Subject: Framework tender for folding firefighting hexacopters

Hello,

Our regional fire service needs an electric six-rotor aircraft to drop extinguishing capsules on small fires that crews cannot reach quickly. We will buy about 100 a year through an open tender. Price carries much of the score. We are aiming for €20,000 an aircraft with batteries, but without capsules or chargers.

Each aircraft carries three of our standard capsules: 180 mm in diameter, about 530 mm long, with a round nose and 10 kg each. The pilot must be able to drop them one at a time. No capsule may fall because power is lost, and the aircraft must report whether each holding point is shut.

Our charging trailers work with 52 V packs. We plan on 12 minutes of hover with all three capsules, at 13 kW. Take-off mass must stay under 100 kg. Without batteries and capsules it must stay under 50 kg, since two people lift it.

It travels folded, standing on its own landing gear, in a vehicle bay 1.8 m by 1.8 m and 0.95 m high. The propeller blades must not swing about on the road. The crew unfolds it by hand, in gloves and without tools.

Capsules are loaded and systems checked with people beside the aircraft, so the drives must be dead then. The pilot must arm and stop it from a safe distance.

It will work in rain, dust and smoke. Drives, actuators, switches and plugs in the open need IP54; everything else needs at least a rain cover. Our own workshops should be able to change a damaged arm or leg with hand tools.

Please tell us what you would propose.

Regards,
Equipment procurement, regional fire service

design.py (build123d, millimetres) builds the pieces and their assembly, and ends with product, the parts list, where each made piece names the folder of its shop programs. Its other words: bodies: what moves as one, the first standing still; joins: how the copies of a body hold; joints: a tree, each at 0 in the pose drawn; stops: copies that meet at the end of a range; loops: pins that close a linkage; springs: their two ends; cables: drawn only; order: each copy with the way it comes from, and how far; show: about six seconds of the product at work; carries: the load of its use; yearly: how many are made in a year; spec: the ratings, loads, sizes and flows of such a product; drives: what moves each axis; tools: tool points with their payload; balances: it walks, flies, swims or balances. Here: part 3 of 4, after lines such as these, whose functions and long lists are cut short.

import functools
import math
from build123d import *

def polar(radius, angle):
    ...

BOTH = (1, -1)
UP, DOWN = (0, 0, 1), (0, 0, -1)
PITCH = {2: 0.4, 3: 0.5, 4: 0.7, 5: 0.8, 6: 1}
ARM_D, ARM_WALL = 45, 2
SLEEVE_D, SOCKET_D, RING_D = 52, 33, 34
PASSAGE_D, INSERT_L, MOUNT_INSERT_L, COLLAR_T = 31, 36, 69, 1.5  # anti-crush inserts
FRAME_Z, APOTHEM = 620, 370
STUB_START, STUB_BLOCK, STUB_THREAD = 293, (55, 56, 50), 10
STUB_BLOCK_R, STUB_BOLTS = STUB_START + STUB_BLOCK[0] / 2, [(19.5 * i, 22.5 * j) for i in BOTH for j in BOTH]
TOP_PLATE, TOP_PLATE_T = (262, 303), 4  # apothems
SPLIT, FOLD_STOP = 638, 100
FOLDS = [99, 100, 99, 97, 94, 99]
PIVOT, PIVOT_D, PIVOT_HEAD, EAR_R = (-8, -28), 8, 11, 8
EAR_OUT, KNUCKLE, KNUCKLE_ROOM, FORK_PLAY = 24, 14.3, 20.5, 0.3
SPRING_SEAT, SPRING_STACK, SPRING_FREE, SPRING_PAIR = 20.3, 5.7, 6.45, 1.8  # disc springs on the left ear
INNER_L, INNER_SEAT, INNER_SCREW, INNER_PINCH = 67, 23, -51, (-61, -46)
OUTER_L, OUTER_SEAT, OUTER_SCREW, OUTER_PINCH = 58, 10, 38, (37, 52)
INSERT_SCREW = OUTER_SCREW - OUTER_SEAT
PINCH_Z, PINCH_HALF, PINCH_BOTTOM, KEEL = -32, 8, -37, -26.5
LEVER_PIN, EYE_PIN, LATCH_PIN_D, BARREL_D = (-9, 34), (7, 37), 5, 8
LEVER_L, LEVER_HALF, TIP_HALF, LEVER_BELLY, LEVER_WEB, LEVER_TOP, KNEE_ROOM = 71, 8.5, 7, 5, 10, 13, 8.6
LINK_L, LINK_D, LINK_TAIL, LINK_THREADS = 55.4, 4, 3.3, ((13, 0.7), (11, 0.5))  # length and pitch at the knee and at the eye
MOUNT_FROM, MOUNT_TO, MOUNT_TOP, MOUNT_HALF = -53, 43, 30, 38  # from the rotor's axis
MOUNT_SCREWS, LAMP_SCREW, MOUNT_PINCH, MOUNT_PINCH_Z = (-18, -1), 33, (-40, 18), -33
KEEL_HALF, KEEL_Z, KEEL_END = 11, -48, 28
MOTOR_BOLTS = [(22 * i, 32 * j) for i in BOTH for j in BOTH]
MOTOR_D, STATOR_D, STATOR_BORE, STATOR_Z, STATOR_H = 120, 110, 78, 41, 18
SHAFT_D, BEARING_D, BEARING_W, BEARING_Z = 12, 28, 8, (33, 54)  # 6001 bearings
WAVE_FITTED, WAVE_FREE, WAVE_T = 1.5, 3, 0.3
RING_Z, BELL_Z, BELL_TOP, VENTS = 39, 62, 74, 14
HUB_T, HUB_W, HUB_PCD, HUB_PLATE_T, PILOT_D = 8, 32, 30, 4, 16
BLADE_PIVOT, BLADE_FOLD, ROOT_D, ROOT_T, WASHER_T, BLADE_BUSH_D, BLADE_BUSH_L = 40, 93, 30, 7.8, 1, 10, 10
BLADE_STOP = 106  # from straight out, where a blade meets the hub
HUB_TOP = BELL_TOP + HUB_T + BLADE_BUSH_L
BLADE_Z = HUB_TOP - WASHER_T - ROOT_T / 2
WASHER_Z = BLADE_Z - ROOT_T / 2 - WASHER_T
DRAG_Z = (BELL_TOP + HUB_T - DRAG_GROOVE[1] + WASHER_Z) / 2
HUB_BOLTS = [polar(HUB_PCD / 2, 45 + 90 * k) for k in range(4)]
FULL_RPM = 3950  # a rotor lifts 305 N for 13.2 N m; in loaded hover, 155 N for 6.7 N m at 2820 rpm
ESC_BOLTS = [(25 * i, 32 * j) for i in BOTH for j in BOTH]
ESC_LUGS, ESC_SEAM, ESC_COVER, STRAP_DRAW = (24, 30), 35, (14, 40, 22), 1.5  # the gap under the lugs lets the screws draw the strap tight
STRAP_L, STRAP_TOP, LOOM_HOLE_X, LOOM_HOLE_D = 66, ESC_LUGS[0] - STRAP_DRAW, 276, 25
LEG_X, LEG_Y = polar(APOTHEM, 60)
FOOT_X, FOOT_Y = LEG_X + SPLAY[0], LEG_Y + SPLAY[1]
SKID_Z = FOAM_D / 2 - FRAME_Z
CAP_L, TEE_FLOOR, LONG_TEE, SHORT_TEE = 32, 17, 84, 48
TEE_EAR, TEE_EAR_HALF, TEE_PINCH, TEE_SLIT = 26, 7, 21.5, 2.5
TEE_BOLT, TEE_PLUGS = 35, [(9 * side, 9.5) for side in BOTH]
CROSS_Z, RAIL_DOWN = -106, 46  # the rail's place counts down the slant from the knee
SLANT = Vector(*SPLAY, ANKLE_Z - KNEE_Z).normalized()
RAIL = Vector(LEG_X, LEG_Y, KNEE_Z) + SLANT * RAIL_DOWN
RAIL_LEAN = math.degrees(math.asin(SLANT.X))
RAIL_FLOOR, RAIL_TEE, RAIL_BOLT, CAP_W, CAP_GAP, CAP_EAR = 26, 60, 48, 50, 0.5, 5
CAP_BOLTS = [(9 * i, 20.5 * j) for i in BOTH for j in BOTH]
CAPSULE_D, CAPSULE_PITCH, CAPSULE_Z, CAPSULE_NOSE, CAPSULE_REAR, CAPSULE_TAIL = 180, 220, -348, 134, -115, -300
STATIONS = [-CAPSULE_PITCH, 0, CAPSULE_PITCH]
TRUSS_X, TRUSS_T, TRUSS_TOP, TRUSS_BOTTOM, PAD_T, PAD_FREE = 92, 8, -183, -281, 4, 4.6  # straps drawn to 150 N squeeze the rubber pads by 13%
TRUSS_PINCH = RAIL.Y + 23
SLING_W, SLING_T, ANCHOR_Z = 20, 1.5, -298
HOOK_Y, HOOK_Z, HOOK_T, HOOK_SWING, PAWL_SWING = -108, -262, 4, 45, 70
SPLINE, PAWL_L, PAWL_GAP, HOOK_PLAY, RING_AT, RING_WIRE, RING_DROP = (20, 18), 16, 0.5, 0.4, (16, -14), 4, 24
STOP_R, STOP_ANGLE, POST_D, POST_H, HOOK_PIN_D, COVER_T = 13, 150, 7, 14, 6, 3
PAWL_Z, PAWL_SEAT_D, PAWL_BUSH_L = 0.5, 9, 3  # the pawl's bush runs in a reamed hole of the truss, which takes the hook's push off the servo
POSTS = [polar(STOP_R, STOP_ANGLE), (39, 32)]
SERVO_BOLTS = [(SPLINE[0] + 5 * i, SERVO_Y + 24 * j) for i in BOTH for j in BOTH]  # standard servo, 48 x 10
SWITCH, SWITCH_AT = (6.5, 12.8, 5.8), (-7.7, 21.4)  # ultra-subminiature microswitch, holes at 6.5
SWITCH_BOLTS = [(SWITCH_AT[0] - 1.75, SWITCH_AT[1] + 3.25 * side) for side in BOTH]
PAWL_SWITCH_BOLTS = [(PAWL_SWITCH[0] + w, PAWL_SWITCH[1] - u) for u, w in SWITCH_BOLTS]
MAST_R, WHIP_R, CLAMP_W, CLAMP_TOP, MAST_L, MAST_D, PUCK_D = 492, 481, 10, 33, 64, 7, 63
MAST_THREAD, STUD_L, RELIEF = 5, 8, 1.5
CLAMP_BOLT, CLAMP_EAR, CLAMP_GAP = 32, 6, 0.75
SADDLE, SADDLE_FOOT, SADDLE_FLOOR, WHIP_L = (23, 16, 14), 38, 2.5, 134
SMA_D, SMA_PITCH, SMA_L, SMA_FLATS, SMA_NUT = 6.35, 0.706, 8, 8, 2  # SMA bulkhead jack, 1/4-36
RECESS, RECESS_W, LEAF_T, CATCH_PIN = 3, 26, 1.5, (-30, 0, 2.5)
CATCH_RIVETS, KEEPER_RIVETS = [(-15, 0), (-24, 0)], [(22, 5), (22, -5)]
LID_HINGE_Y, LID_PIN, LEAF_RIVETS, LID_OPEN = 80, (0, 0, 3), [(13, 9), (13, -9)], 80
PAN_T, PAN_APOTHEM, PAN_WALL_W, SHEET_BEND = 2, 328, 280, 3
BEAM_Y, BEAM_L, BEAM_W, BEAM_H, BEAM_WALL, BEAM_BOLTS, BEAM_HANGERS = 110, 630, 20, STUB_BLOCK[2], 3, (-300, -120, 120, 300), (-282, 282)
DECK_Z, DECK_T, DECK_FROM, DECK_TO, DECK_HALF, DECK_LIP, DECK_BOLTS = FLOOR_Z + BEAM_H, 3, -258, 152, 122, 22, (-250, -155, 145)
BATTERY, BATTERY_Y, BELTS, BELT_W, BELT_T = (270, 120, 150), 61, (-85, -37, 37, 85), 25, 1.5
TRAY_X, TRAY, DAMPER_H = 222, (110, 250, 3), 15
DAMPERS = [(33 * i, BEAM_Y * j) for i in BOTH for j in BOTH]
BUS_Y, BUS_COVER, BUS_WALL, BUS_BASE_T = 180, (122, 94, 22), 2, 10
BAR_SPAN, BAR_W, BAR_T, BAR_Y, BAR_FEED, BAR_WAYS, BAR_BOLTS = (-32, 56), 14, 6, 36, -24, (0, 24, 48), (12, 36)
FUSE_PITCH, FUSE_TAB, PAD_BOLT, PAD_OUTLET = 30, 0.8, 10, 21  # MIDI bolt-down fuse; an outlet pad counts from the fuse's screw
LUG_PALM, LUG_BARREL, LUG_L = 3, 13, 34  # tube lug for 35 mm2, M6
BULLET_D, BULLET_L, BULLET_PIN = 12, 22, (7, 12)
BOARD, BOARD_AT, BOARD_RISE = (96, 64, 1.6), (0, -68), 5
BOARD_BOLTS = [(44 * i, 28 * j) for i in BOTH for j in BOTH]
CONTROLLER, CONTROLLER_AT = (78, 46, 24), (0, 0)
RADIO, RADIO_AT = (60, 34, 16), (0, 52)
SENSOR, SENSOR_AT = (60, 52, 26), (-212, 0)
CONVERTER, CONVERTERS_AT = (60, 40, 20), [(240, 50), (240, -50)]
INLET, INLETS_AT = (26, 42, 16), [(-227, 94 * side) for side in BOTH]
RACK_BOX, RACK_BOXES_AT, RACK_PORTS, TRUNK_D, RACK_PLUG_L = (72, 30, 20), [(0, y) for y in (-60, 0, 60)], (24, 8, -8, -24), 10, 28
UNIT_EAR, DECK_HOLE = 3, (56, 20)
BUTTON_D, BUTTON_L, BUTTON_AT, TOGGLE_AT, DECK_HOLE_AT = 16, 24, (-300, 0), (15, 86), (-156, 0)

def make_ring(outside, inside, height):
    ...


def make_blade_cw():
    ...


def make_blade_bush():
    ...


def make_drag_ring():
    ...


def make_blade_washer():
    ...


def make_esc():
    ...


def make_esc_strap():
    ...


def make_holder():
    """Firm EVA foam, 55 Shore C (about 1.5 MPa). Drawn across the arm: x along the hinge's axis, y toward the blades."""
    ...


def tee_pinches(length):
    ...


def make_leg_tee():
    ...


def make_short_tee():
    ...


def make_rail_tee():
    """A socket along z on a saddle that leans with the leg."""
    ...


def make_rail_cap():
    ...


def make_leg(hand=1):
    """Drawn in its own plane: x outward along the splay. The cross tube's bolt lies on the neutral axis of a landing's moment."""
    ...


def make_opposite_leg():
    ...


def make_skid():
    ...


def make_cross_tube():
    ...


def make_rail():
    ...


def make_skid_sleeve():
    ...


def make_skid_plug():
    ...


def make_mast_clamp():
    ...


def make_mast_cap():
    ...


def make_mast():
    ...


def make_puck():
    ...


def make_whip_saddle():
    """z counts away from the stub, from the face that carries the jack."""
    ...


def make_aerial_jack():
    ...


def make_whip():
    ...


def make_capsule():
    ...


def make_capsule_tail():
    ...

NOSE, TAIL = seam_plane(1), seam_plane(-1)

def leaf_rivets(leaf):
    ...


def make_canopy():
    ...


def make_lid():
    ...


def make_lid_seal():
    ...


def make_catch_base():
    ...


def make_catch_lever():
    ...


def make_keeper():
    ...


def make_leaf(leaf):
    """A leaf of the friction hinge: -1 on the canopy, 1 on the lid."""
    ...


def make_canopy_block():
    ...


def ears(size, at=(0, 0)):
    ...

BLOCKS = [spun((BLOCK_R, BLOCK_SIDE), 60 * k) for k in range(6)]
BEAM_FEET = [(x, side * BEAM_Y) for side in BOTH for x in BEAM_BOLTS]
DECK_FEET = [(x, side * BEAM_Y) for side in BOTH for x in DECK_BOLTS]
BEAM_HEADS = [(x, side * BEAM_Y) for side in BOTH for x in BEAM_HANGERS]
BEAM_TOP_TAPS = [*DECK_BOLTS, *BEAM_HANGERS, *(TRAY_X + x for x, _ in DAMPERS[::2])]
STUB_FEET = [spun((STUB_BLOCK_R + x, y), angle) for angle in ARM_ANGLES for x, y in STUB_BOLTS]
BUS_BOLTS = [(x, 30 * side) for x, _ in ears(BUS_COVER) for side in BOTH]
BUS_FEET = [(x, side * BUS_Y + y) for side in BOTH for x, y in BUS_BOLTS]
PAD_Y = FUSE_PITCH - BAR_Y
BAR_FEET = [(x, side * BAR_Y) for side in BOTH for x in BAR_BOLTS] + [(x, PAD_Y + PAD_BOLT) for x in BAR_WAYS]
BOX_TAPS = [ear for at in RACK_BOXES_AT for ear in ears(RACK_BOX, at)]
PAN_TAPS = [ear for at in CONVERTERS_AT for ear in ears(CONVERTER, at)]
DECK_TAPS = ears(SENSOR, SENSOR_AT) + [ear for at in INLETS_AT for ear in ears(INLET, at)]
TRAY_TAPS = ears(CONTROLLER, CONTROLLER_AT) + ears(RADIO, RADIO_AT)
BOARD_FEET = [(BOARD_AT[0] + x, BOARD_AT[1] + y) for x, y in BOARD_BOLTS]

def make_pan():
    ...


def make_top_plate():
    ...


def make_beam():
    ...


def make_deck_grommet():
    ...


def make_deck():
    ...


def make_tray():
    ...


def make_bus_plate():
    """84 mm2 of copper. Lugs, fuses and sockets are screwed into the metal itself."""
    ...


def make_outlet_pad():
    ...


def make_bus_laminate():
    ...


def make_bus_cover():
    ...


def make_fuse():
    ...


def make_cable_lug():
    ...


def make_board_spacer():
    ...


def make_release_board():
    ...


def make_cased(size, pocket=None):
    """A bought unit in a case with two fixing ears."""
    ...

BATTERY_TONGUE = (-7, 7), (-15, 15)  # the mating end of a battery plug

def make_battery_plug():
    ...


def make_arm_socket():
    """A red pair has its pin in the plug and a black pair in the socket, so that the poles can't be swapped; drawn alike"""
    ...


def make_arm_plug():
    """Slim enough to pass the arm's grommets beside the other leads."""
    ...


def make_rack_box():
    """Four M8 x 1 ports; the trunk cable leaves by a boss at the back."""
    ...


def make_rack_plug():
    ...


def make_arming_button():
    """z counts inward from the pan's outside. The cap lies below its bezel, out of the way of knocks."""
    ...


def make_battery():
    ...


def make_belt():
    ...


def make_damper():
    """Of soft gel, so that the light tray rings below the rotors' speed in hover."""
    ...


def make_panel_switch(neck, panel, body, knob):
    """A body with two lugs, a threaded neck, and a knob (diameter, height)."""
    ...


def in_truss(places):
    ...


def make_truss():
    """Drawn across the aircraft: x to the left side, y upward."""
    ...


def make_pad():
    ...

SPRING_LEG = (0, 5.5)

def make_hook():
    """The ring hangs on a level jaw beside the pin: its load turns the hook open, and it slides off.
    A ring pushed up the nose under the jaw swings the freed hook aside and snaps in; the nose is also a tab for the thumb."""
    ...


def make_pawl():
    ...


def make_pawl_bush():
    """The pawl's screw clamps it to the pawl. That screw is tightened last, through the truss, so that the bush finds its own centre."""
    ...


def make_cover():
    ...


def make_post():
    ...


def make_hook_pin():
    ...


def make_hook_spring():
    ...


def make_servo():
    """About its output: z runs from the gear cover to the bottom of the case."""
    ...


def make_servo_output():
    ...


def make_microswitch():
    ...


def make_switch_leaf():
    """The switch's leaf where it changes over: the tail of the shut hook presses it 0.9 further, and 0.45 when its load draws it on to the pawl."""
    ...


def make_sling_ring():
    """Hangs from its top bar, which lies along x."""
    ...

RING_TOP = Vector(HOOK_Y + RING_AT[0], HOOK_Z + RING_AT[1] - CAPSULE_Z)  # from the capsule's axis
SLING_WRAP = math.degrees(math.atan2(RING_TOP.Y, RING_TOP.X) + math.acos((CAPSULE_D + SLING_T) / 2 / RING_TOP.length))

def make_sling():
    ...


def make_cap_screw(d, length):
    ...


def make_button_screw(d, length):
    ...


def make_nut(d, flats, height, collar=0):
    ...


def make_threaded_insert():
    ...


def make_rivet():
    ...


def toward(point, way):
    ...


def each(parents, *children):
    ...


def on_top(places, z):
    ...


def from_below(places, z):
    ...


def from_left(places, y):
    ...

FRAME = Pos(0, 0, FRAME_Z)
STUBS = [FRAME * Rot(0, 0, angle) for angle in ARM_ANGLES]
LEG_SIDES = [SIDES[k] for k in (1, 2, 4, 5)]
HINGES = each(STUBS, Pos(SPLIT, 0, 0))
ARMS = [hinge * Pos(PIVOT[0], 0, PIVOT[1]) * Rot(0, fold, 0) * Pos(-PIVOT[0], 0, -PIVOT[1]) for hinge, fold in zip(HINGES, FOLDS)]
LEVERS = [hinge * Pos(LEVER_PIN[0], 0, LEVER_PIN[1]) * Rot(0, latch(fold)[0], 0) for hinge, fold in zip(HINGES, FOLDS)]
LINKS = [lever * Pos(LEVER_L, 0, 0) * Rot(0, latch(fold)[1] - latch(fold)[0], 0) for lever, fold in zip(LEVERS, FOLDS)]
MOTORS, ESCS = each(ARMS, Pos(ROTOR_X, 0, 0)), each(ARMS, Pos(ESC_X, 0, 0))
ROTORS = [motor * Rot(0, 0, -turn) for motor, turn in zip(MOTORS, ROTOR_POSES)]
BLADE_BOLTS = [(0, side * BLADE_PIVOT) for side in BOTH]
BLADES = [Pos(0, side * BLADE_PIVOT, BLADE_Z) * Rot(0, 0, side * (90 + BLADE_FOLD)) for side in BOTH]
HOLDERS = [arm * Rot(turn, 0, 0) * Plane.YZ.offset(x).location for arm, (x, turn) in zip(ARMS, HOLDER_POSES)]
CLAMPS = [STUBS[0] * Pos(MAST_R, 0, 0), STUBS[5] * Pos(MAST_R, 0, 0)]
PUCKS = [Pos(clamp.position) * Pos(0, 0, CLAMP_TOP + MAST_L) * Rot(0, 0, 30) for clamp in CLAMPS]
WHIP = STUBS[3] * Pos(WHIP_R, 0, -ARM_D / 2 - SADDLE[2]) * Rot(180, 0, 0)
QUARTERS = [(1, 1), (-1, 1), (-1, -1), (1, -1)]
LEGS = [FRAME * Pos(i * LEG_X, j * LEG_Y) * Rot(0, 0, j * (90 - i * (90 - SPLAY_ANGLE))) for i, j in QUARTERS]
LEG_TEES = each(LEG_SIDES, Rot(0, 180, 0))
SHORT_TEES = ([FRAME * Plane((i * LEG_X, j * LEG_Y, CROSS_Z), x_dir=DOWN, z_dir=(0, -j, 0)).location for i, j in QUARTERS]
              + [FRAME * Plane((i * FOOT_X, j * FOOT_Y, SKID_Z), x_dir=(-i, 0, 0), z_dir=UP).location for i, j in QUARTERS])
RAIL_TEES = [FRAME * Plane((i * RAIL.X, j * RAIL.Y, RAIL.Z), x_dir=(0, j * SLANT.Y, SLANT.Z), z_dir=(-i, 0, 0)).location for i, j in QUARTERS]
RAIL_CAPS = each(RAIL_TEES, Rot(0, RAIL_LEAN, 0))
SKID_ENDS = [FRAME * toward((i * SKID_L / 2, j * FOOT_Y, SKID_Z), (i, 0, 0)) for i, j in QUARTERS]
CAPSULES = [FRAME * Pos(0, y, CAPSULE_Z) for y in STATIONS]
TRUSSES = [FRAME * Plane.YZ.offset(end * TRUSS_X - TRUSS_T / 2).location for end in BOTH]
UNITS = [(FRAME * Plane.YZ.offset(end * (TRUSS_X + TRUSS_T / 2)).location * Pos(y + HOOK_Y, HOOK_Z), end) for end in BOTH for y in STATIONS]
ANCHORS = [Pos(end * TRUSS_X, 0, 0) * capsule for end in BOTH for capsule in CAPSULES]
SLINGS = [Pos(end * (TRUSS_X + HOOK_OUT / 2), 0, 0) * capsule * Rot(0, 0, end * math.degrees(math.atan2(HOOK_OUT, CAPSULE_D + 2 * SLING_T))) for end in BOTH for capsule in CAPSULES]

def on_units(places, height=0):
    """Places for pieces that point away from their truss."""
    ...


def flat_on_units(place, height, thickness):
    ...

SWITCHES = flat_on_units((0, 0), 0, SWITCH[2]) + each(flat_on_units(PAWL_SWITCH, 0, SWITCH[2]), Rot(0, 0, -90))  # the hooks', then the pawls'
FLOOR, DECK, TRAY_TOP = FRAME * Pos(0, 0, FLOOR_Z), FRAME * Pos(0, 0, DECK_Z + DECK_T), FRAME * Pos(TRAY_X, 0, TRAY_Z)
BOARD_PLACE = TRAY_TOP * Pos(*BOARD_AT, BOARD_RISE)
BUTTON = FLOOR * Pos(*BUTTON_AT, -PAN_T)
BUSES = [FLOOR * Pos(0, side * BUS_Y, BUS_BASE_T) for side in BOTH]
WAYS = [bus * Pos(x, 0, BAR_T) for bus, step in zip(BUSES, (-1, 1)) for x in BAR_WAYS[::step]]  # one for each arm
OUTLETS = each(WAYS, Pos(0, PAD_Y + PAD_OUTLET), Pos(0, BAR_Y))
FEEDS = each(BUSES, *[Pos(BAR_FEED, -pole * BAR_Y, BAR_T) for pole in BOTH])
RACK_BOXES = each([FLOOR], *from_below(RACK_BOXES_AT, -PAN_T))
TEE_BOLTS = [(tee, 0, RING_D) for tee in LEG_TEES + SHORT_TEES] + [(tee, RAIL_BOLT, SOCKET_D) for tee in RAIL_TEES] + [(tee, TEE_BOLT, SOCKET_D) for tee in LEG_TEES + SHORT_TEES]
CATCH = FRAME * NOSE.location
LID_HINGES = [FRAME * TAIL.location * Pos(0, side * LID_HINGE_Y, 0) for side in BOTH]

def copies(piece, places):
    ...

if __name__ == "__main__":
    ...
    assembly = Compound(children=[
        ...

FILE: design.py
        *copies(make_blade_cw(), each(ROTORS[::2], *BLADES)),  # Propeller blade CW
        *copies(make_blade_bush(), each(ROTORS, *on_top(BLADE_BOLTS, BELL_TOP + HUB_T))),  # Blade bush
        *copies(make_blade_washer(), each(ROTORS, *on_top(BLADE_BOLTS, WASHER_Z), *on_top(BLADE_BOLTS, HUB_TOP - WASHER_T))),  # Friction washer
        *copies(make_drag_ring(), each(ROTORS, *on_top(BLADE_BOLTS, DRAG_Z))),  # Blade friction ring
        *copies(make_cap_screw(6, 22), each(ROTORS, *on_top(BLADE_BOLTS, HUB_TOP + HUB_PLATE_T))),  # Blade bolt
        *copies(make_esc(), ESCS),  # Motor controller
        *copies(make_esc_strap(), ESCS),  # Controller strap
        *copies(make_cap_screw(4, 14), each(ESCS, *on_top(ESC_BOLTS, ESC_LUGS[1]))),  # Strap screw
        *copies(make_holder(), HOLDERS),  # Blade holder
        *copies(make_leg_tee(), LEG_TEES),  # Leg tee
        *copies(make_short_tee(), SHORT_TEES),  # Short tee
        *copies(make_button_screw(4, 40), [tee * toward((0, d / 2, z), (0, 1, 0)) for tee, z, d in TEE_BOLTS]),  # Tee bolt
        *copies(make_nut(4, 7, 3.2, 1.8), [tee * toward((0, -d / 2, z), (0, -1, 0)) for tee, z, d in TEE_BOLTS]),  # Tee nut
        *copies(make_button_screw(3, 5), each(LEG_TEES, *from_left(TEE_PLUGS, RING_D / 2))),  # Tee plug screw
        *copies(make_cap_screw(3, 14), each(LEG_TEES, *from_left(tee_pinches(LONG_TEE), TEE_EAR_HALF)) + each(SHORT_TEES, *from_left(tee_pinches(SHORT_TEE), TEE_EAR_HALF))),  # Tee pinch screw
        *copies(make_leg(), LEGS[::2]),  # Leg
        *copies(make_opposite_leg(), LEGS[1::2]),  # Opposite leg
        *copies(make_cross_tube(), [FRAME * Pos(end * LEG_X, 0, CROSS_Z) * Rot(0, 0, 90) for end in BOTH]),  # Cross tube
        *copies(make_skid(), [FRAME * Pos(0, side * FOOT_Y, SKID_Z) for side in BOTH]),  # Skid
        *copies(make_skid_sleeve(), each(SKID_ENDS, Rot(180, 0, 0))),  # Skid sleeve
        *copies(make_skid_plug(), SKID_ENDS),  # Skid plug
        *copies(make_rail_tee(), RAIL_TEES),  # Rail tee
        *copies(make_rail_cap(), RAIL_CAPS),  # Rail tee cap
        *copies(make_cap_screw(3, 14), each(RAIL_CAPS, *from_below(CAP_BOLTS, -CAP_EAR - 3))),  # Cap screw
        *copies(make_rail(), [FRAME * Plane((0, side * RAIL.Y, RAIL.Z), x_dir=(1, 0, 0), z_dir=(0, side * SLANT.Y, SLANT.Z)).location for side in BOTH]),  # Rack rail
        *copies(make_truss(), TRUSSES),  # Rack truss
        *copies(make_cap_screw(4, 16), [FRAME * Pos(end * TRUSS_X, side * TRUSS_PINCH, RAIL.Z + 8) for end in BOTH for side in BOTH]),  # Truss screw
        *copies(make_pad(), each(TRUSSES, *[Pos(y, CAPSULE_Z) * Rot(0, 0, angle) for y in STATIONS for angle in (50, 110)])),  # Sway pad
        *copies(make_hook(), flat_on_units((0, 0), HOOK_PLAY / 2, HOOK_T)),  # Release hook
        *copies(make_hook_pin(), on_units([(0, 0)])),  # Hook pin
        *copies(make_hook_spring(), on_units([(0, 0)])),  # Hook spring
        *copies(make_post(), on_units(POSTS)),  # Release post
        *copies(make_cover(), flat_on_units((0, 0), POST_H, COVER_T)),  # Release cover
        *copies(make_button_screw(3, 25), on_units([(0, 0), *POSTS], POST_H + COVER_T)),  # Cover screw
        *copies(make_servo(), on_units([SPLINE])),  # Servo
        *copies(make_servo_output(), [place * Rot(0, 0, 90 - 90 * end) for place, (_, end) in zip(on_units([SPLINE]), UNITS)]),  # Servo output
        *copies(make_pawl(), flat_on_units(SPLINE, PAWL_Z, HOOK_T)),  # Release pawl
        *copies(make_pawl_bush(), each(on_units([SPLINE], PAWL_Z), Rot(180, 0, 0))),  # Pawl bush
        *copies(make_button_screw(3, 8), each(on_units([SPLINE], PAWL_Z - PAWL_BUSH_L), Rot(180, 0, 0))),  # Pawl screw
        *copies(make_button_screw(3, 6), on_units(SERVO_BOLTS, POST_H + COVER_T + 2.5)),  # Servo screw
        *copies(make_microswitch(), SWITCHES),  # Release switch

        *copies(make_switch_leaf(), SWITCHES),  # Switch leaf
        *copies(make_cap_screw(2, 10), on_units(SWITCH_BOLTS, SWITCH[2]) + on_units(PAWL_SWITCH_BOLTS, SWITCH[2])),  # Switch screw
        *copies(make_sling(), SLINGS),  # Capsule strap
        *copies(make_sling_ring(), each(SLINGS, Pos(0, RING_TOP.X, RING_TOP.Y) * Rot(SLING_WRAP - 180, 0, 0))),  # Strap ring
        *copies(make_ring(9, 4.3, 0.8), each(ANCHORS, toward((0, CAPSULE_D / 2, ANCHOR_Z - CAPSULE_Z), (0, -1, 0)))),  # Anchor washer
        *copies(make_button_screw(4, 12), each(ANCHORS, toward((0, CAPSULE_D / 2 - 0.8, ANCHOR_Z - CAPSULE_Z), (0, -1, 0)))),  # Anchor screw
        *copies(make_capsule(), CAPSULES),  # Capsule
        *copies(make_capsule_tail(), CAPSULES),  # Capsule tail
        *copies(make_mast_clamp(), CLAMPS),  # Mast clamp
        *copies(make_mast_cap(), each(CLAMPS, Rot(180, 0, 0))),  # Mast clamp cap
        *copies(make_cap_screw(3, 12), each(CLAMPS, *on_top([(0, side * CLAMP_BOLT) for side in BOTH], CLAMP_EAR))),  # Mast clamp screw
        *copies(make_mast(), each(CLAMPS, Pos(0, 0, CLAMP_TOP))),  # Mast
        *copies(make_puck(), PUCKS),  # GNSS puck
        WHIP * make_whip_saddle(),  # Whip saddle-1
        WHIP * make_aerial_jack(),  # Aerial jack-1
        WHIP * make_nut(SMA_D, SMA_FLATS, SMA_NUT),  # Aerial nut-1
        WHIP * Pos(0, 0, SMA_NUT) * make_whip(),  # Whip antenna-1
        FLOOR * Pos(0, 0, -PAN_T) * make_pan(),  # Belly pan-1
        *copies(make_button_screw(5, 10), each([FLOOR], *from_below(STUB_FEET, -PAN_T))),  # Pan screw
        FRAME * Pos(0, 0, DECK_Z) * make_top_plate(),  # Top plate-1
        *copies(make_button_screw(5, 12), each([FRAME], *on_top(STUB_FEET, DECK_Z + TOP_PLATE_T))),  # Top plate screw
        *copies(make_button_screw(3, 8), each([FRAME], *on_top(BEAM_HEADS, DECK_Z + TOP_PLATE_T))),  # Hanger screw
        *copies(make_beam(), [FLOOR * Pos(0, side * BEAM_Y, BEAM_H / 2) for side in BOTH]),  # Deck beam
        *copies(make_button_screw(3, 6), each([FLOOR], *from_below(BEAM_FEET, -PAN_T)) + each([DECK], *on_top(DECK_FEET, 0))),  # Beam screw
        DECK * Pos(0, 0, -DECK_T) * make_deck(),  # Battery deck-1
        DECK * Pos(*DECK_HOLE_AT, -DECK_T) * make_deck_grommet(),  # Deck grommet-1
        *copies(make_battery(), [DECK * Pos(0, side * BATTERY_Y) for side in BOTH]),  # Battery
        *copies(make_belt(), [DECK * Pos(0, y) for y in BELTS]),  # Battery strap
        *copies(make_cased(INLET, BATTERY_TONGUE), each([DECK], *on_top(INLETS_AT, 0))),  # Battery socket
        *copies(make_battery_plug(), each([DECK], *on_top(INLETS_AT, INLET[2]))),  # Battery plug
        DECK * Pos(*SENSOR_AT) * make_cased(SENSOR),  # Power module-1
        *copies(make_cased(CONVERTER), [FLOOR * Pos(*CONVERTERS_AT[0])]),  # Avionics converter
        *copies(make_cased(CONVERTER), [FLOOR * Pos(*CONVERTERS_AT[1])]),  # Servo converter
        *copies(make_button_screw(3, 6), each([FLOOR], *on_top(PAN_TAPS, UNIT_EAR)) + each([DECK], *on_top(DECK_TAPS, UNIT_EAR)) + each([TRAY_TOP], *on_top(TRAY_TAPS, UNIT_EAR), *on_top(DAMPERS, 0)) + each([FLOOR], *from_below(BOX_TAPS, -PAN_T - UNIT_EAR))),  # Unit screw
        *copies(make_bus_laminate(), each(BUSES, Pos(0, 0, -BUS_BASE_T))),  # Bus laminate
        *copies(make_button_screw(3, 10), each([FLOOR], *from_below(BUS_FEET, -PAN_T)) + each(BUSES, *on_top(ears(BUS_COVER), UNIT_EAR))),  # Bus screw
        *copies(make_bus_plate(), each(BUSES, *[Pos(0, -pole * BAR_Y) for pole in BOTH])),  # Bus plate
        *copies(make_outlet_pad(), each(WAYS, Pos(0, PAD_Y, -BAR_T))),  # Outlet pad
        *copies(make_button_screw(3, 12), each(BUSES, *on_top(BAR_FEET, BAR_T))),  # Bar screw
        *copies(make_fuse(), each(WAYS, Pos(0, -BAR_Y))),  # Arm fuse
        *copies(make_button_screw(5, 6), each(WAYS, *on_top([(0, -BAR_Y), (0, PAD_Y)], FUSE_TAB))),  # Fuse screw
        *copies(make_cable_lug(), FEEDS),  # Feeder lug
        *copies(make_button_screw(6, 8), each(FEEDS, Pos(0, 0, LUG_PALM))),  # Lug screw
        *copies(make_arm_socket(), OUTLETS),  # Arm socket
        *copies(make_arm_plug(), each(OUTLETS, Pos(0, 0, BULLET_L))),  # Arm plug
        *copies(make_bus_cover(), BUSES),  # Bus cover
        *copies(make_rack_box(), RACK_BOXES),  # Rack connector
        *copies(make_rack_plug(), each(RACK_BOXES, *[Pos(x, 0, RACK_BOX[2]) for x in RACK_PORTS])),  # Rack plug
        *copies(make_damper(), each([TRAY_TOP], *on_top(DAMPERS, -TRAY[2] - DAMPER_H))),  # Tray damper
        TRAY_TOP * Pos(0, 0, -TRAY[2]) * make_tray(),  # Electronics tray-1
        TRAY_TOP * Pos(*CONTROLLER_AT) * make_cased(CONTROLLER),  # Flight controller-1
        TRAY_TOP * Pos(*RADIO_AT) * make_cased(RADIO),  # Radio-1
        BUTTON * make_arming_button(),  # Arming button-1
        BUTTON * Pos(0, 0, PAN_T) * make_nut(BUTTON_D, 19, 3),  # Button nut-1
        TRAY_TOP * Pos(*TOGGLE_AT) * make_panel_switch(6, TRAY[2], (13, 8), (3, 15)),  # Release enable switch-1
        TRAY_TOP * Pos(*TOGGLE_AT) * make_nut(6, 8, 2),  # Toggle nut-1
        *copies(make_board_spacer(), each([TRAY_TOP], *on_top(BOARD_FEET, 0))),  # Board spacer
        BOARD_PLACE * make_release_board(),  # Release board-1
        *copies(make_button_screw(3, 10), each([BOARD_PLACE], *on_top(BOARD_BOLTS, BOARD[2]))),  # Board screw
        FRAME * make_canopy(),  # Canopy-1
        *copies(make_canopy_block(), [FLOOR * Pos(*at) * Rot(0, 0, 60 * k) for k, at in enumerate(BLOCKS)]),  # Canopy foot
        *copies(make_threaded_insert(), each([FLOOR], *from_below(BLOCKS, 0))),  # Foot insert
        *copies(make_button_screw(4, 10), each([FLOOR], *from_below(BLOCKS, -PAN_T))),  # Foot screw
        FRAME * make_lid_seal(),  # Lid seal-1
        FRAME * make_lid(),  # Lid-1
        *copies(make_leaf(-1), LID_HINGES),  # Canopy leaf
        *copies(make_leaf(1), LID_HINGES),  # Lid leaf
        CATCH * make_catch_base(),  # Catch base-1
        CATCH * make_catch_lever(),  # Catch lever-1
        CATCH * make_keeper(),  # Catch keeper-1
        *copies(make_rivet(), each([CATCH], *on_top(CATCH_RIVETS, LEAF_T - RECESS)) + each([FRAME * TAIL.location], *on_top(leaf_rivets(-1) + leaf_rivets(1), LEAF_T)) + each([CATCH], *on_top(KEEPER_RIVETS, LEAF_T))),  # Rivet
    ])


# ---- The product

X, Y, Z = Vector(1, 0, 0), Vector(0, 1, 0), Vector(0, 0, 1)
SIX = range(6)
BLACK, CARBON, RED = "#17181b anodised", "#25262a anodised", "#d40a16 paint"


def point(place, *local):
    return [round(v, 3) for v in (place * Pos(*local)).position]


def way(place, local):
    return [round(v, 6) for v in (place * Pos(Vector(local).normalized())).position - place.position]


def named(piece, k=0, count=1):
    """The k-th set of count copies of a piece."""
    return [f"{piece}-{k * count + n + 1}" for n in range(count)]


def one(piece, k=0):
    return f"{piece}-{k + 1}"


def several(k, counts):
    return [name for piece, count in counts.items() for name in named(piece, k, count)]


def blades(k):
    return named("Propeller blade CCW" if k % 2 else "Propeller blade CW", k // 2, 2)


def leg_name(k):
    return one("Opposite leg" if k % 2 else "Leg", k // 2)


def thread(d, start, end, male=False, pitch=None):
    return {"male": male, "d": d, "pitch": pitch or PITCH[d], "from": list(start), "to": list(end)}


def upright_threads(d, places, low, high):
    return [thread(d, (x, y, low), (x, y, high)) for x, y in places]


def pinch_threads(d, places, half):
    return [thread(d, (x, -1.5, z), (x, -half, z)) for x, z in places]


def wall_threads(d, places, inside, outside):
    return [thread(d, (x, side * inside, 0), (x, side * outside, 0)) for x in places for side in BOTH]


def made(material, finish, threads=None):
    return {"material": material, "finish": finish, **({"threads": threads} if threads else {})}


def bought(name, finish, material, grams, **more):
    return {"bought": name, "finish": finish, "material": material, "grams": grams, **more}


ALUMINIUM, STRONG, SHEET, STAINLESS = "aluminium 6061-T6", "aluminium 7075-T6", "aluminium 5052-H32", "stainless steel 303"
MADE = {
    **dict.fromkeys(("Side tube", "Leg side tube", "Arm stub", "Arm tube", "Cross tube", "Skid", "Rack rail"), made(STRONG, CARBON)),
    **dict.fromkeys(("Corner node", "Hub plate", "Leg", "Opposite leg", "Rail tee cap", "Top plate"), made(ALUMINIUM, BLACK)),
    "Latch lever": made(STRONG, BLACK),
    "Stub block": made(ALUMINIUM, BLACK, [t for side in BOTH for t in upright_threads(5, STUB_BOLTS, side * STUB_BLOCK[2] / 2, side * (STUB_BLOCK[2] / 2 - STUB_THREAD))]),
    "Tube insert": made(ALUMINIUM, "aluminium", wall_threads(4, [INSERT_SCREW], PASSAGE_D / 2, 20.3)),
    "Mount insert": made(ALUMINIUM, "aluminium", wall_threads(4, [MOUNT_TO - x for x in MOUNT_SCREWS], PASSAGE_D / 2, 20.3)),
    "Inner hinge half": made(ALUMINIUM, BLACK, pinch_threads(3, [(x, PINCH_Z) for x in INNER_PINCH], PINCH_HALF)),
    "Outer hinge half": made(ALUMINIUM, BLACK, pinch_threads(3, [(x, PINCH_Z) for x in OUTER_PINCH], PINCH_HALF)),
    **dict.fromkeys(("Pivot bush", "Pawl bush"), made("phosphor bronze", "bronze")),
    "Pivot pin": made(STAINLESS, "stainless steel", [thread(5, (0, 0, z), (0, 0, z + depth)) for z, depth in ((-EAR_OUT, 10.5), (SPRING_SEAT + SPRING_STACK, -10.5))]),
    "Lever pin": made(STAINLESS, "stainless steel", upright_threads(3, [(0, 0)], -LEVER_HALF - 0.1, LEVER_HALF + 0.1)),
    "Latch link": made("alloy steel 42CrMo4", "zinc steel", [thread(LINK_D, (0, 0, z), (0, 0, z + inward * length), True, pitch)
                                                             for z, inward, (length, pitch) in zip((-LINK_TAIL, LINK_L + LINK_TAIL), BOTH, LINK_THREADS)]),
    **{name: made("steel C45", "zinc steel", [thread(LINK_D, (-BARREL_D / 2, 0, 0), (BARREL_D / 2, 0, 0), pitch=pitch)]) for name, (_, pitch) in zip(("Knee pin", "Eye pin"), LINK_THREADS)},
    "Motor mount": made(ALUMINIUM, BLACK, pinch_threads(5, [(x, MOUNT_PINCH_Z) for x in MOUNT_PINCH], KEEL_HALF)),
    "Motor base": made(ALUMINIUM, BLACK, upright_threads(4, MOTOR_BOLTS, MOUNT_TOP, MOUNT_TOP + 7.5)),
    "Motor bell": made(ALUMINIUM, BLACK, upright_threads(4, HUB_BOLTS, BELL_Z + 1, BELL_TOP)),
    "Motor shaft": made(STAINLESS, "stainless steel", upright_threads(6, [(0, 0)], BEARING_Z[0] + 0.2, BEARING_Z[0] + 12)),
    "Shaft washer": made("stainless steel 304", "stainless steel"),
    "Propeller hub": made(STRONG, BLACK, upright_threads(6, BLADE_BOLTS, 0, HUB_T)),
    **dict.fromkeys(("Blade bush", "Bearing spacer"), made(STAINLESS, "stainless steel")),
    "Friction washer": made("acetal (POM)", "white plastic"),
    "Controller strap": made(ALUMINIUM, BLACK, upright_threads(4, ESC_BOLTS, STRAP_TOP - 7, STRAP_TOP)),
    "Blade holder": made("foam", "#2c2d31 plastic"),
    "Leg tee": made(ALUMINIUM, BLACK, pinch_threads(3, tee_pinches(LONG_TEE), TEE_EAR_HALF) + [thread(3, (x, RING_D / 2, z), (x, 9, z)) for x, z in TEE_PLUGS]),
    "Short tee": made(ALUMINIUM, BLACK, pinch_threads(3, tee_pinches(SHORT_TEE), TEE_EAR_HALF)),
    "Rail tee": made(ALUMINIUM, BLACK, [thread(3, point(Rot(0, RAIL_LEAN, 0), x, y, CAP_GAP), point(Rot(0, RAIL_LEAN, 0), x, y, CAP_EAR + 2)) for x, y in CAP_BOLTS]),
    "Skid sleeve": made("foam", "#c4101f plastic"),
    "Rack truss": made(ALUMINIUM, BLACK, upright_threads(3, in_truss([(0, 0), *POSTS]), 0, TRUSS_T) + upright_threads(2, in_truss(SWITCH_BOLTS + PAWL_SWITCH_BOLTS), 0, TRUSS_T)
                       + [thread(4, (side * TRUSS_PINCH, RAIL.Z - 1, TRUSS_T / 2), (side * TRUSS_PINCH, RAIL.Z - 11, TRUSS_T / 2)) for side in BOTH]
                       + [thread(4, (y + CAPSULE_D / 2 + SLING_T, ANCHOR_Z, TRUSS_T / 2), (y + CAPSULE_D / 2 + SLING_T + 12, ANCHOR_Z, TRUSS_T / 2)) for y in STATIONS]),
    "Sway pad": made("rubber EPDM", "black rubber"),
    **dict.fromkeys(("Release hook", "Release pawl"), made("stainless steel 420", "stainless steel")),
    **dict.fromkeys(("Hook pin", "Release post"), made(STAINLESS, "stainless steel")),
    "Release cover": made(SHEET, CARBON, upright_threads(3, SERVO_BOLTS, 0, COVER_T)),
    "Mast clamp": made(ALUMINIUM, BLACK, upright_threads(MAST_THREAD, [(0, 0)], ARM_D / 2, CLAMP_TOP)),
    "Mast clamp cap": made(ALUMINIUM, BLACK, upright_threads(3, [(0, side * CLAMP_BOLT) for side in BOTH], CLAMP_GAP, CLAMP_EAR)),
    "Whip saddle": made("ASA", "black plastic"),
    "Mast": made(STRONG, BLACK, [thread(MAST_THREAD, (0, 0, -STUD_L), (0, 0, -RELIEF), True), thread(MAST_THREAD, (0, 0, MAST_L + RELIEF), (0, 0, MAST_L + STUD_L), True)]),
    "Belly pan": made(SHEET, BLACK, upright_threads(3, PAN_TAPS + BOX_TAPS, 0, PAN_T)),
    "Deck beam": made(ALUMINIUM, CARBON, upright_threads(3, [(x, 0) for x in BEAM_BOLTS], -BEAM_H / 2, BEAM_WALL - BEAM_H / 2)
                      + upright_threads(3, [(x, 0) for x in BEAM_TOP_TAPS], BEAM_H / 2 - BEAM_WALL, BEAM_H / 2)),
    "Battery deck": made(SHEET, CARBON, upright_threads(3, DECK_TAPS, 0, DECK_T)),
    "Electronics tray": made(SHEET, CARBON, upright_threads(3, TRAY_TAPS + BOARD_FEET, 0, TRAY[2])),
    "Bus laminate": made("phenolic laminate", "#6b4423 plastic", upright_threads(3, BUS_BOLTS + ears(BUS_COVER), 0, BUS_BASE_T) + upright_threads(3, BAR_FEET, 3, BUS_BASE_T)),
    "Bus plate": made("copper", "tin", upright_threads(6, [(BAR_FEED, 0)], 0, BAR_T) + upright_threads(5, [(x, 0) for x in BAR_WAYS], 0, BAR_T)),
    "Outlet pad": made("copper", "tin", upright_threads(5, [(0, 0), (0, PAD_OUTLET)], 0, BAR_T)),
    "Bus cover": made("ABS V0", "black plastic"),
    "Release board": made("FR4", "green"),
    **dict.fromkeys(("Canopy", "Lid"), made("ABS", RED)),
    "Canopy foot": made("ABS", "black plastic"),
    "Lid seal": made("foam", "#70060c plastic"),
}
# Screws in metal threads, masts and whip go in with medium threadlocker, and the nuts on bolts lock themselves; no join says so
STANDARD = {
    "Socket bolt": "ISO4762 M3x40", "Socket nut": "ISO10511 M3", "Node screw": "ISO7380 M4x6", "Sleeve screw": "ISO7380 M4x10", "Pinch screw": "ISO4762 M3x16",
    "Pivot screw": "ISO7380 M5x8", "Pin screw": "ISO7380 M3x6", "Link nut": "ISO4035 M4", "Mount screw": "ISO7380 M4x10", "Mount pinch screw": "ISO4762 M5x20",
    "Lamp screw": "ISO7380 M3x16", "Motor screw": "ISO4762 M4x12", "Shaft screw": "ISO7380 M6x12", "Hub screw": "ISO7380 M4x30", "Tee plug screw": "ISO7380 M3x5",
    "Blade bolt": "ISO4762 M6x22", "Strap screw": "ISO4762 M4x14", "Tee bolt": "ISO7380 M4x40", "Tee nut": "ISO10511 M4", "Tee pinch screw": "ISO4762 M3x14",
    "Cap screw": "ISO4762 M3x14", "Truss screw": "ISO4762 M4x16", "Cover screw": "ISO7380 M3x25", "Pawl screw": "ISO7380 M3x8", "Servo screw": "ISO7380 M3x6",
    "Switch screw": "ISO4762 M2x10", "Anchor washer": "ISO7089 M4", "Anchor screw": "ISO7380 M4x12", "Mast clamp screw": "ISO4762 M3x12", "Beam screw": "ISO7380 M3x6",
    "Unit screw": "ISO7380 M3x6", "Bus screw": "ISO7380 M3x10", "Board screw": "ISO7380 M3x10", "Foot insert": "INSERT M4x8", "Foot screw": "ISO7380 M4x10",
    "Rivet": "RIVET 3x4", "Blade friction ring": "ORING 16x4", "Pan screw": "ISO7380 M5x10", "Top plate screw": "ISO7380 M5x12", "Hanger screw": "ISO7380 M3x8",
    "Bar screw": "ISO7380 M3x12", "Fuse screw": "ISO7380 M5x6", "Lug screw": "ISO7380 M6x8",
}
MOTOR = "frameless brushless outrunner motor 110 x 18, 36N42P, 95 rpm/V, 52 V, 2400 W, 120 A for 30 s, coils coated in resin with free gaps between them"
BEARING = "sealed ball bearing 6001-2RS C3, 12 x 28 x 8"
SERVO = "standard servo 40 x 20, metal gears, 7.4 V, 2.5 N m stall, IP54"
MICROSWITCH = "sealed microswitch 12.8 x 5.8 with leaf, 30 V 0.1 A"
CAPSULE = "fire extinguishing capsule 180 x 530, sealed, 10 kg"
LID_HINGE, DRAW_CATCH = "stainless torque hinge 30 x 36, 1.5 N m, with stop", "stainless draw catch 60 mm"
BOUGHT = {
    "Disc spring": bought(f"disc spring washer stack, six DIN 2093 A16, 16 x 8.2 x 0.9, {SPRING_FREE} free, 1900 N at {SPRING_STACK}", "blackened steel", "spring steel", 6.3),
    **{f"Propeller blade {hand}": bought(f"folding propeller blade 40 x 13 inch, {hand}, carbon-filled nylon, sold in balanced pairs", "#232427 plastic", "PA6-CF30", 135) for hand in ("CCW", "CW")},
    "Bearing outer ring": bought(BEARING, "steel", "steel", 15),
    "Bearing inner ring": bought(BEARING, "steel", "steel", 7),
    "Wave spring": bought(f"wave spring washer 27 x 21 x {WAVE_T} for a {BEARING_D} bearing, {WAVE_FREE} free, 70 N at {WAVE_FITTED}", "steel", "spring steel", 0.5, flexible=True),
    "Motor stator": bought(MOTOR, "copper", "electrical steel M270-35A", 640),
    "Motor rotor": bought(MOTOR, BLACK, "steel", 235),
    "Motor controller": bought("sensorless brushless motor driver (ESC) 14S 150 A, CAN, 12 V 0.5 A lamp output, potted to IP67, finned", BLACK, "aluminium", 330),
    "Navigation lamp": bought("LED navigation lamp 12 V 3 W for 45 mm tube", "white plastic", "PC", 40, threads=wall_threads(3, [LAMP_SCREW], 8, PASSAGE_D / 2 - 0.2)),
    "Servo": bought(SERVO, "#1c3f86 plastic", "aluminium", 58),
    "Servo output": bought(SERVO, "steel", "steel", 2, threads=upright_threads(3, [(0, 0)], 0.6, 8)),
    "Hook spring": bought("torsion spring 0.8 x 11, 8 coils, axial legs, wound 100 degrees beyond its seat", "stainless steel", "stainless spring steel 301", 1),
    "Release switch": bought(MICROSWITCH, "black plastic", "PBT-GF30", 1),
    "Switch leaf": bought(MICROSWITCH, "stainless steel", "stainless spring steel 301", 0.1, flexible=True),
    "Capsule strap": bought("polyester webbing 20 x 1.5 with sewn eye, eyelet and cam buckle", "black fabric", "fabric", 28),
    "Strap ring": bought("welded stainless webbing ring 24 x 20 x 4", "stainless steel", "stainless steel 316", 10),
    "Capsule": bought(CAPSULE, "#dc0a20 plastic", "HDPE", 9800),
    "Capsule tail": bought(CAPSULE, "black plastic", "HDPE", 200),
    "Stub grommet": bought("ribbed rubber end grommet for 45 x 2 tube, bore 26", "black rubber", "rubber EPDM", 6),
    "Arm grommet": bought("rubber grommet for a 25 hole in 2 mm, bore 22", "black rubber", "rubber EPDM", 1.2),
    "Deck grommet": bought("oval rubber grommet for a 56 x 20 hole in 3 mm", "black rubber", "rubber EPDM", 2.2),
    "Skid plug": bought("rubber tube plug 28", "black rubber", "rubber", 4),
    "GNSS puck": bought("GNSS receiver and compass 63 mm, 5 V 0.5 W, CAN", "white plastic", "ASA", 48, threads=upright_threads(MAST_THREAD, [(0, 0)], 0, STUD_L + 2)),
    "Whip antenna": bought("whip antenna 2.4 GHz, SMA plug", "black plastic", "TPE", 16, threads=[thread(SMA_D, (0, 0, 0), (0, 0, SMA_L), pitch=SMA_PITCH)]),
    "Aerial jack": bought("sealed SMA bulkhead jack on an RG178 lead with MMCX plug", "brass", "brass", 6, threads=[thread(SMA_D, (0, 0, -SADDLE_FLOOR), (0, 0, SMA_L), True, SMA_PITCH)]),
    "Aerial nut": bought("SMA panel nut 1/4-36", "brass", "brass", 0.4, threads=[thread(SMA_D, (0, 0, 0), (0, 0, SMA_NUT), pitch=SMA_PITCH)]),
    "Battery": bought("lithium battery pack 14S 52 V 30 Ah with BMS protection and thermistor", "#3a3d44 plastic", "ABS", 11000),
    "Battery strap": bought("hook-and-loop webbing strap 25 x 950", "black fabric", "fabric", 25),
    "Battery socket": bought("two-pole anti-spark panel socket, 10 mm contacts, 180 A, 400 A peak", "black plastic", "PA6", 40),
    "Battery plug": bought("two-pole anti-spark plug, 10 mm contacts, 180 A, 400 A peak", "black plastic", "PA6", 35),
    "Arm fuse": bought("bolt-down fuse MIDI 70 V 100 A, slow", "black plastic", "copper", 5),
    "Feeder lug": bought("tinned tube cable lug 35 mm2, M6, crimped and sleeved", "tin", "copper", 16),
    "Arm socket": bought("shrouded 7 mm bullet socket on an M5 stud, 100 A, 150 A peak", "black plastic", "brass", 9, threads=[thread(5, (0, 0, 0), (0, 0, 1 - BAR_T), True)]),
    "Arm plug": bought("shrouded 7 mm bullet plug, 100 A, 150 A peak", "black plastic", "brass", 8),
    "Power module": bought("power module 60 V 400 A, 800 A peak: latching solid-state contactor with precharge, fuse, current sensor, two fused 5 A outputs", "aluminium", "aluminium", 190),
    "Avionics converter": bought("DC-DC converter 60 V to 12 V 5 A and 5 V 3 A, fused input", "aluminium", "aluminium", 75),
    "Servo converter": bought("DC-DC converter 60 V to 7.4 V 10 A, fused input", "aluminium", "aluminium", 75),
    "Flight controller": bought("flight controller with three IMUs and barometer, 5 V 3 W", "#d9701a plastic", "aluminium", 95),
    "Radio": bought("control and telemetry radio 2.4 GHz, 12 V 4 W", "dark grey plastic", "aluminium", 55),
    "Rack connector": bought("four-port M8 distribution box with trunk cable, IP67, 4 A a port, 8 A in all", "black plastic", "PBT-GF30", 50,
                             threads=[thread(8, (x, 0, RACK_BOX[2]), (x, 0, RACK_BOX[2] - 9), pitch=1) for x in RACK_PORTS]),
    "Rack plug": bought("keyed M8 plug, three pins, IP67, 4 A", "black plastic", "PA6", 5, threads=[thread(8, (0, 0, 0), (0, 0, -7), True, 1)]),
    "Arming button": bought("latching push button switch 30 V 3 A, two poles, IP67, M16 neck", "stainless steel", "stainless steel 303", 14,
                            threads=[thread(BUTTON_D, (0, 0, 0), (0, 0, BUTTON_L), True, 1)]),
    "Button nut": bought("panel nut M16 x 1", "steel", "steel", 2.6, threads=[thread(BUTTON_D, (0, 0, 0), (0, 0, 3), pitch=1)]),
    "Release enable switch": bought("toggle switch 30 V 10 A, M6 neck", "steel", "PA6", 4, threads=[thread(6, (0, 0, -TRAY[2]), (0, 0, 5), True, 0.75)]),
    "Toggle nut": bought("panel nut M6 x 0.75", "steel", "steel", 0.4, threads=[thread(6, (0, 0, 0), (0, 0, 2), pitch=0.75)]),
    "Tray damper": bought("silicone gel bobbin mount 12 x 15, 1.2 N/mm, M3 stud and socket", "black rubber", "silicone", 5,
                          threads=[thread(3, (0, 0, 0), (0, 0, -6), True), thread(3, (0, 0, DAMPER_H), (0, 0, DAMPER_H - 6))]),
    "Board spacer": bought("nylon spacer 7 x 3.4 x 5", "white plastic", "PA6", 0.2),
    "Canopy leaf": bought(LID_HINGE, "stainless steel", "stainless steel 304", 10),
    "Lid leaf": bought(LID_HINGE, "stainless steel", "stainless steel 304", 8),
    "Catch base": bought(DRAW_CATCH, "stainless steel", "stainless steel 304", 4),
    "Catch lever": bought(DRAW_CATCH, "stainless steel", "stainless steel 304", 11),
    "Catch keeper": bought("keeper for a 60 mm draw catch", "stainless steel", "stainless steel 304", 4),
}


def hinge(name, on, moves, place, at, axis, **more):
    return {"name": name, "type": "hinge", "on": on, "moves": moves, "at": point(place, *at), "axis": way(place, axis), **more}


def put(names, place, direction, travel):
    return {"put": [names] if isinstance(names, str) else names, "from": way(place, direction), "travel": travel}


def first(name):
    return {"put": [name]}


def group(name, *steps):
    return {"group": name, "steps": list(steps)}


def from_both_sides(names, place):
    return [put(names[::2], place, Y, 15), put(names[1::2], place, -Y, 15)]


def tee_bolt(k):
    return [put(one("Tee bolt", k), TEE_BOLTS[k][0], Y, 45), put(one("Tee nut", k), TEE_BOLTS[k][0], -Y, 10)]


bodies = {"frame": [], "lid": ["Lid-1", "Catch keeper-1", *named("Lid leaf", 0, 2), *named("Rivet", 1, 6)], "catch": ["Catch lever-1"]}
joints = [
    hinge("catch", "frame", "catch", CATCH, CATCH_PIN, -Y, range=[0, 40], holds_by=["Catch base-1", "Catch lever-1"]),
    hinge("lid", "frame", "lid", LID_HINGES[0], LID_PIN, -Y, range=[0, LID_OPEN], after={"catch": 40}, holds_by=["Canopy leaf-1", "Lid leaf-1"])]
joins = [["Lid seal-1", "Canopy-1", "glue"], ["Deck grommet-1", "Battery deck-1", "snap"], ["Whip saddle-1", "Arm stub-4", "glue"],
         *[[one("Battery plug", k), one("Battery socket", k), "press"] for k in range(2)],  # held by sprung contacts, and pulled by hand
         *[[one("Battery strap", k), one("Battery", 1 - k // 2), "tie"] for k in range(4)],  # closed by hook and loop
         *[[one("Battery strap", k), "Battery deck-1", "tie"] for k in range(4)],
         *[[one("Mast clamp", k), one("Arm stub", arm), "clamp"] for k, arm in enumerate((0, 5))],
         *[[one("Rack truss", k), one("Rack rail", side), "clamp"] for k in range(2) for side in range(2)],
         *[[one("Sway pad", k), one("Rack truss", k // 6), "glue"] for k in range(12)]]
stops, loops, drives, springs = [], [], [], []

for k, (i, j) in enumerate(QUARTERS):
    joins += [[one("Leg tee", k), leg_name(k), "clamp"], [one("Short tee", k), one("Cross tube", i < 0), "clamp"], [one("Short tee", k + 4), leg_name(k), "clamp"],
              [one("Leg tee", k), one("Leg side tube", k), "glue"], [one("Short tee", k), leg_name(k), "glue"], [one("Short tee", k + 4), one("Skid", j < 0), "glue"],
              [one("Rail tee", k), one("Rack rail", j < 0), "glue"], [one("Rail tee", k), leg_name(k), "clamp"],
              [one("Skid sleeve", k), one("Skid", j < 0), "press"], [one("Skid plug", k), one("Skid", j < 0), "press"]]

RING_TUBES = ["Side tube-1", *named("Leg side tube", 0, 2), "Side tube-2", *named("Leg side tube", 1, 2)]
HOLDER_SWING, HOLDER_PULL = 17, 400  # the holder swings off the tube with the blades, then slides off their tips

for k in SIX:
    arm, lever, link, rotor, holder, fold = (f"{word} {k + 1}" for word in ("arm", "lever", "link", "rotor", "holder", "fold"))
    bodies[arm] = [*several(k, {"Outer hinge half": 1, "Pivot bush": 2, "Wave spring": 1, "Arm tube": 1, "Arm grommet": 1, "Mount insert": 1, "Motor mount": 1, "Mount screw": 4, "Mount pinch screw": 2,
                                "Navigation lamp": 1, "Lamp screw": 2, "Motor base": 1, "Motor screw": 4, "Motor stator": 1, "Bearing outer ring": 2, "Motor controller": 1,
                                "Controller strap": 1, "Strap screw": 4}), *several(k + 6, {"Sleeve screw": 2, "Pinch screw": 2}), one("Tube insert", k + 6)]
    bodies[lever] = [one("Latch lever", k)]
    bodies[link] = several(k, {"Latch link": 1, "Link nut": 1, "Knee pin": 1, "Eye pin": 1})
    bodies[rotor] = several(k, {"Motor bell": 1, "Motor rotor": 1, "Motor shaft": 1, "Bearing inner ring": 2, "Shaft washer": 1, "Shaft screw": 1, "Propeller hub": 1,
                                "Hub plate": 1, "Hub screw": 4, "Blade bush": 2, "Friction washer": 4, "Blade friction ring": 2, "Blade bolt": 2, "Bearing spacer": 1})
    bodies[holder] = [one("Blade holder", k)]
    joints += [hinge(fold, "frame", arm, HINGES[k], (PIVOT[0], 0, PIVOT[1]), -Y, range=[FOLDS[k] - FOLD_STOP, FOLDS[k]], after={rotor: -HOLDER_SWING},
                     holds_by=[one("Inner hinge half", k), one("Pivot bush", 2 * k)]),  # these only steady a hanging arm: the latch holds a raised one
               hinge(lever, "frame", lever, LEVERS[k], (0, 0, 0), -Y),
               hinge(link, lever, link, LINKS[k], (0, 0, 0), -Y),
               hinge(rotor, arm, rotor, MOTORS[k], (0, 0, STATOR_Z), Z, after={fold: FOLDS[k]}),
               {"name": holder, "type": "turn-slide", "on": "frame", "moves": holder, "at": point(MOTORS[k], 0, 0, 0), "axis": way(ROTORS[k], polar(1, 180 - HOLDER_SWING)),
                "about": way(ARMS[k], -Z), "range": {"slide": [0, HOLDER_PULL], "turn": [0, HOLDER_SWING]}, "loose": True,
                "after": {f"{holder}.turn": HOLDER_SWING, rotor: -HOLDER_SWING}}]
    for n, side in enumerate(BOTH):
        blade = f"blade {k + 1}{'ab'[n]}"
        bodies[blade] = [blades(k)[n]]
        joints.append(hinge(blade, rotor, blade, ROTORS[k], (0, side * BLADE_PIVOT, BLADE_Z), Z * -side, range=[0, BLADE_FOLD + BLADE_STOP],
                            after={fold: FOLDS[k]}, holds_by=[one("Friction washer", 4 * k + n), blades(k)[n]]))
    loops.append({"between": [link, arm], "at": point(ARMS[k], EYE_PIN[0], 0, EYE_PIN[1]), "axis": way(ARMS[k], -Y)})
    stops += [{"joint": fold, "at": at, "between": [one("Outer hinge half", k), one("Inner hinge half", k)]} for at in (FOLDS[k] - FOLD_STOP, FOLDS[k])]
    drives.append({"joint": rotor, "by": [one("Motor stator", k), one("Motor rotor", k)], "rated": 7, "peak": 14, "speed": FULL_RPM * 6, "brake": False})
    joins += [*[[one("Corner node", k), name, "glue"] for name in (one("Arm stub", k), RING_TUBES[k], RING_TUBES[k - 5])], [one("Stub block", k), one("Arm stub", k), "glue"],
              [one("Tube insert", k), one("Arm stub", k), "glue"], [one("Tube insert", k + 6), one("Arm tube", k), "glue"],
              [one("Mount insert", k), one("Arm tube", k), "glue"], [one("Inner hinge half", k), one("Arm stub", k), "clamp"], [one("Outer hinge half", k), one("Arm tube", k), "clamp"],
              [one("Motor mount", k), one("Arm tube", k), "clamp"], [one("Controller strap", k), one("Arm tube", k), "clamp"],
              [one("Motor stator", k), one("Motor base", k), "glue"], [one("Motor rotor", k), one("Motor bell", k), "glue"], [one("Motor shaft", k), one("Motor bell", k), "press"],
              *[[bush, one("Outer hinge half", k), "press"] for bush in named("Pivot bush", k, 2)],
              [one("Bearing outer ring", 2 * k), one("Motor base", k), "glue"],  # retaining compound
              *[[ring, one("Motor shaft", k), "press"] for ring in named("Bearing inner ring", k, 2)],
              *[[ring, one("Propeller hub", k), "press"] for ring in named("Blade friction ring", k, 2)],  # stretched over the boss in its groove
              *[[plug, socket, "press"] for plug, socket in zip(named("Arm plug", k, 2), named("Arm socket", k, 2))],  # held by sprung contacts, and pulled by hand
              [one("Stub grommet", k), one("Arm stub", k), "press"], [one("Arm grommet", k), one("Arm tube", k), "snap"],
              [one("Canopy foot", k), "Canopy-1", "glue"], [one("Foot insert", k), one("Canopy foot", k), "press"]]  # the knurled insert is melted in

DROP, STRAP_SWING = FRAME_Z + CAPSULE_Z - CAPSULE_D / 2, 112
RELEASE = [("pawl", PAWL_SWING), ("hook", HOOK_SWING), ("strap", STRAP_SWING)]
for k, (unit, end) in enumerate(UNITS):
    pawl, hook, strap = (f"{word} {k + 1}" for word in ("pawl", "hook", "strap"))
    bodies[pawl] = several(k, {"Release pawl": 1, "Servo output": 1, "Pawl bush": 1, "Pawl screw": 1})
    bodies[hook] = [one("Release hook", k)]
    joints += [hinge(pawl, "frame", pawl, unit, (*SPLINE, end * 8), -Z, range=[0, PAWL_SWING]),
               hinge(hook, "frame", hook, unit, (0, 0, end * 2), -Z, range=[0, HOOK_SWING], after={pawl: PAWL_SWING}, holds_by=[one("Release pawl", k), one("Release hook", k)])]
    stops += [{"joint": hook, "at": at, "between": [one("Release hook", k), one("Release post", 2 * k)]} for at in (0, HOOK_SWING)]
    drives.append({"joint": pawl, "by": [one("Servo", k), one("Servo output", k)], "rated": 0.8, "peak": 2.5, "speed": 400, "brake": False})
    springs.append({"copy": one("Hook spring", k), "from": ["frame", point(unit, *SPRING_LEG, end * (POST_H + 1))], "to": [hook, point(unit, *SPRING_LEG, end * 2)]})
    bodies[strap] = [one("Strap ring", k)]
    joints.append(hinge(strap, "frame", strap, SLINGS[k], (0, CAPSULE_D / 2, 10), X, range=[0, STRAP_SWING], flexes=one("Capsule strap", k),
                        after={pawl: PAWL_SWING, hook: HOOK_SWING, f"drop {k % 3 + 1}": 0}, holds_by=[one("Release hook", k), one("Strap ring", k)]))
    joins.append([one("Strap ring", k), one("Capsule strap", k), "tie"])  # the ring is sewn into the strap's eye

for k, capsule in enumerate(CAPSULES):
    bodies[f"capsule {k + 1}"] = [one("Capsule", k), one("Capsule tail", k)]
    joints.append({"name": f"drop {k + 1}", "type": "slide", "on": "frame", "moves": f"capsule {k + 1}", "at": point(capsule, 0, 0, 0), "axis": list(DOWN), "range": [0, DROP], "loose": True,
                   "after": {f"{joint} {k + n}": swing for joint, swing in RELEASE for n in (1, 4)}})


def stub_steps(k):
    return [group(f"stub {k + 1}", first(one("Arm stub", k)), put(one("Tube insert", k), STUBS[k], X, 50)), put(f"@stub {k + 1}", STUBS[k], X, 150),
            put(one("Node screw", k), FRAME, Z, 15), put(one("Stub block", k), STUBS[k], -X, 60), put(one("Stub grommet", k), STUBS[k], -X, 15)]


def bus_steps(n):
    return [group(f"bus {n + 1}", first(one("Bus laminate", n)), put(several(n, {"Bus plate": 2, "Outlet pad": 3}), FRAME, Z, 10), put(named("Bar screw", n, 7), FRAME, Z, 15),
                  put(several(n, {"Arm fuse": 3, "Arm socket": 6, "Feeder lug": 2}), FRAME, Z, 15), put(several(n, {"Fuse screw": 6, "Lug screw": 2}), FRAME, Z, 30),
                  put(one("Bus cover", n), FRAME, Z, 35), put(named("Bus screw", n + 4, 2), FRAME, Z, 30)),
            put(f"@bus {n + 1}", FRAME, Z, 60), put(named("Bus screw", n, 4), FRAME, -Z, 15)]


def socket_bolts(node, side):
    return [put(named("Socket bolt", 2 * (node % 6) + side, 2), FRAME, Z, 45), put(named("Socket nut", 2 * (node % 6) + side, 2), FRAME, -Z, 10)]


def half_frame(half):
    """Three nodes and the two tubes between them."""
    steps = [first(one("Corner node", 3 * half))]
    for n in range(2):
        k, node = 2 * half + n, 3 * half + n
        steps += [put(one("Leg side tube", k), LEG_SIDES[k], -X, 55), *socket_bolts(node, 0), put(one("Leg tee", k), LEG_SIDES[k], -X, 210), *tee_bolt(k),
                  put(named("Tee plug screw", k, 2), LEG_TEES[k], Y, 10), put(one("Corner node", node + 1), LEG_SIDES[k], -X, 55), *socket_bolts(node + 1, 1)]
    return steps


def truss_group(n):
    steps = [first(one("Rack truss", n)), put(named("Sway pad", n, 6), FRAME, -Z, 20)]
    for k in range(3 * n, 3 * n + 3):
        unit, end = UNITS[k]
        out = Z * end
        steps += [put([one(piece, m) for m in (k, k + 6) for piece in ("Release switch", "Switch leaf")], unit, out, 10),
                  put(named("Switch screw", k, 2) + named("Switch screw", k + 6, 2), unit, out, 15),
                  group(f"hook {k + 1}", first(one("Release hook", k)), put(one("Strap ring", k), unit, X, 20)), put(f"@hook {k + 1}", unit, -Y, 45),
                  put([one("Hook pin", k), *named("Release post", k, 2)], unit, out, 10), put(one("Hook spring", k), unit, out, 20),
                  group(f"actuator {k + 1}", first(one("Release cover", k)), put([one("Servo", k), one("Servo output", k)], unit, out, 25), put(named("Servo screw", k, 4), unit, out, 35),
                        put(one("Release pawl", k), unit, -out, 10), put(one("Pawl bush", k), unit, -out, 10), put(one("Pawl screw", k), unit, -out, 10)),
                  put(f"@actuator {k + 1}", unit, out, 25), put(named("Cover screw", k, 3), unit, out, 55)]  # goes on with its pawl turned open, so that the tab passes its switch's leaf and then swings up under it
    return group(f"truss {n + 1}", *steps)
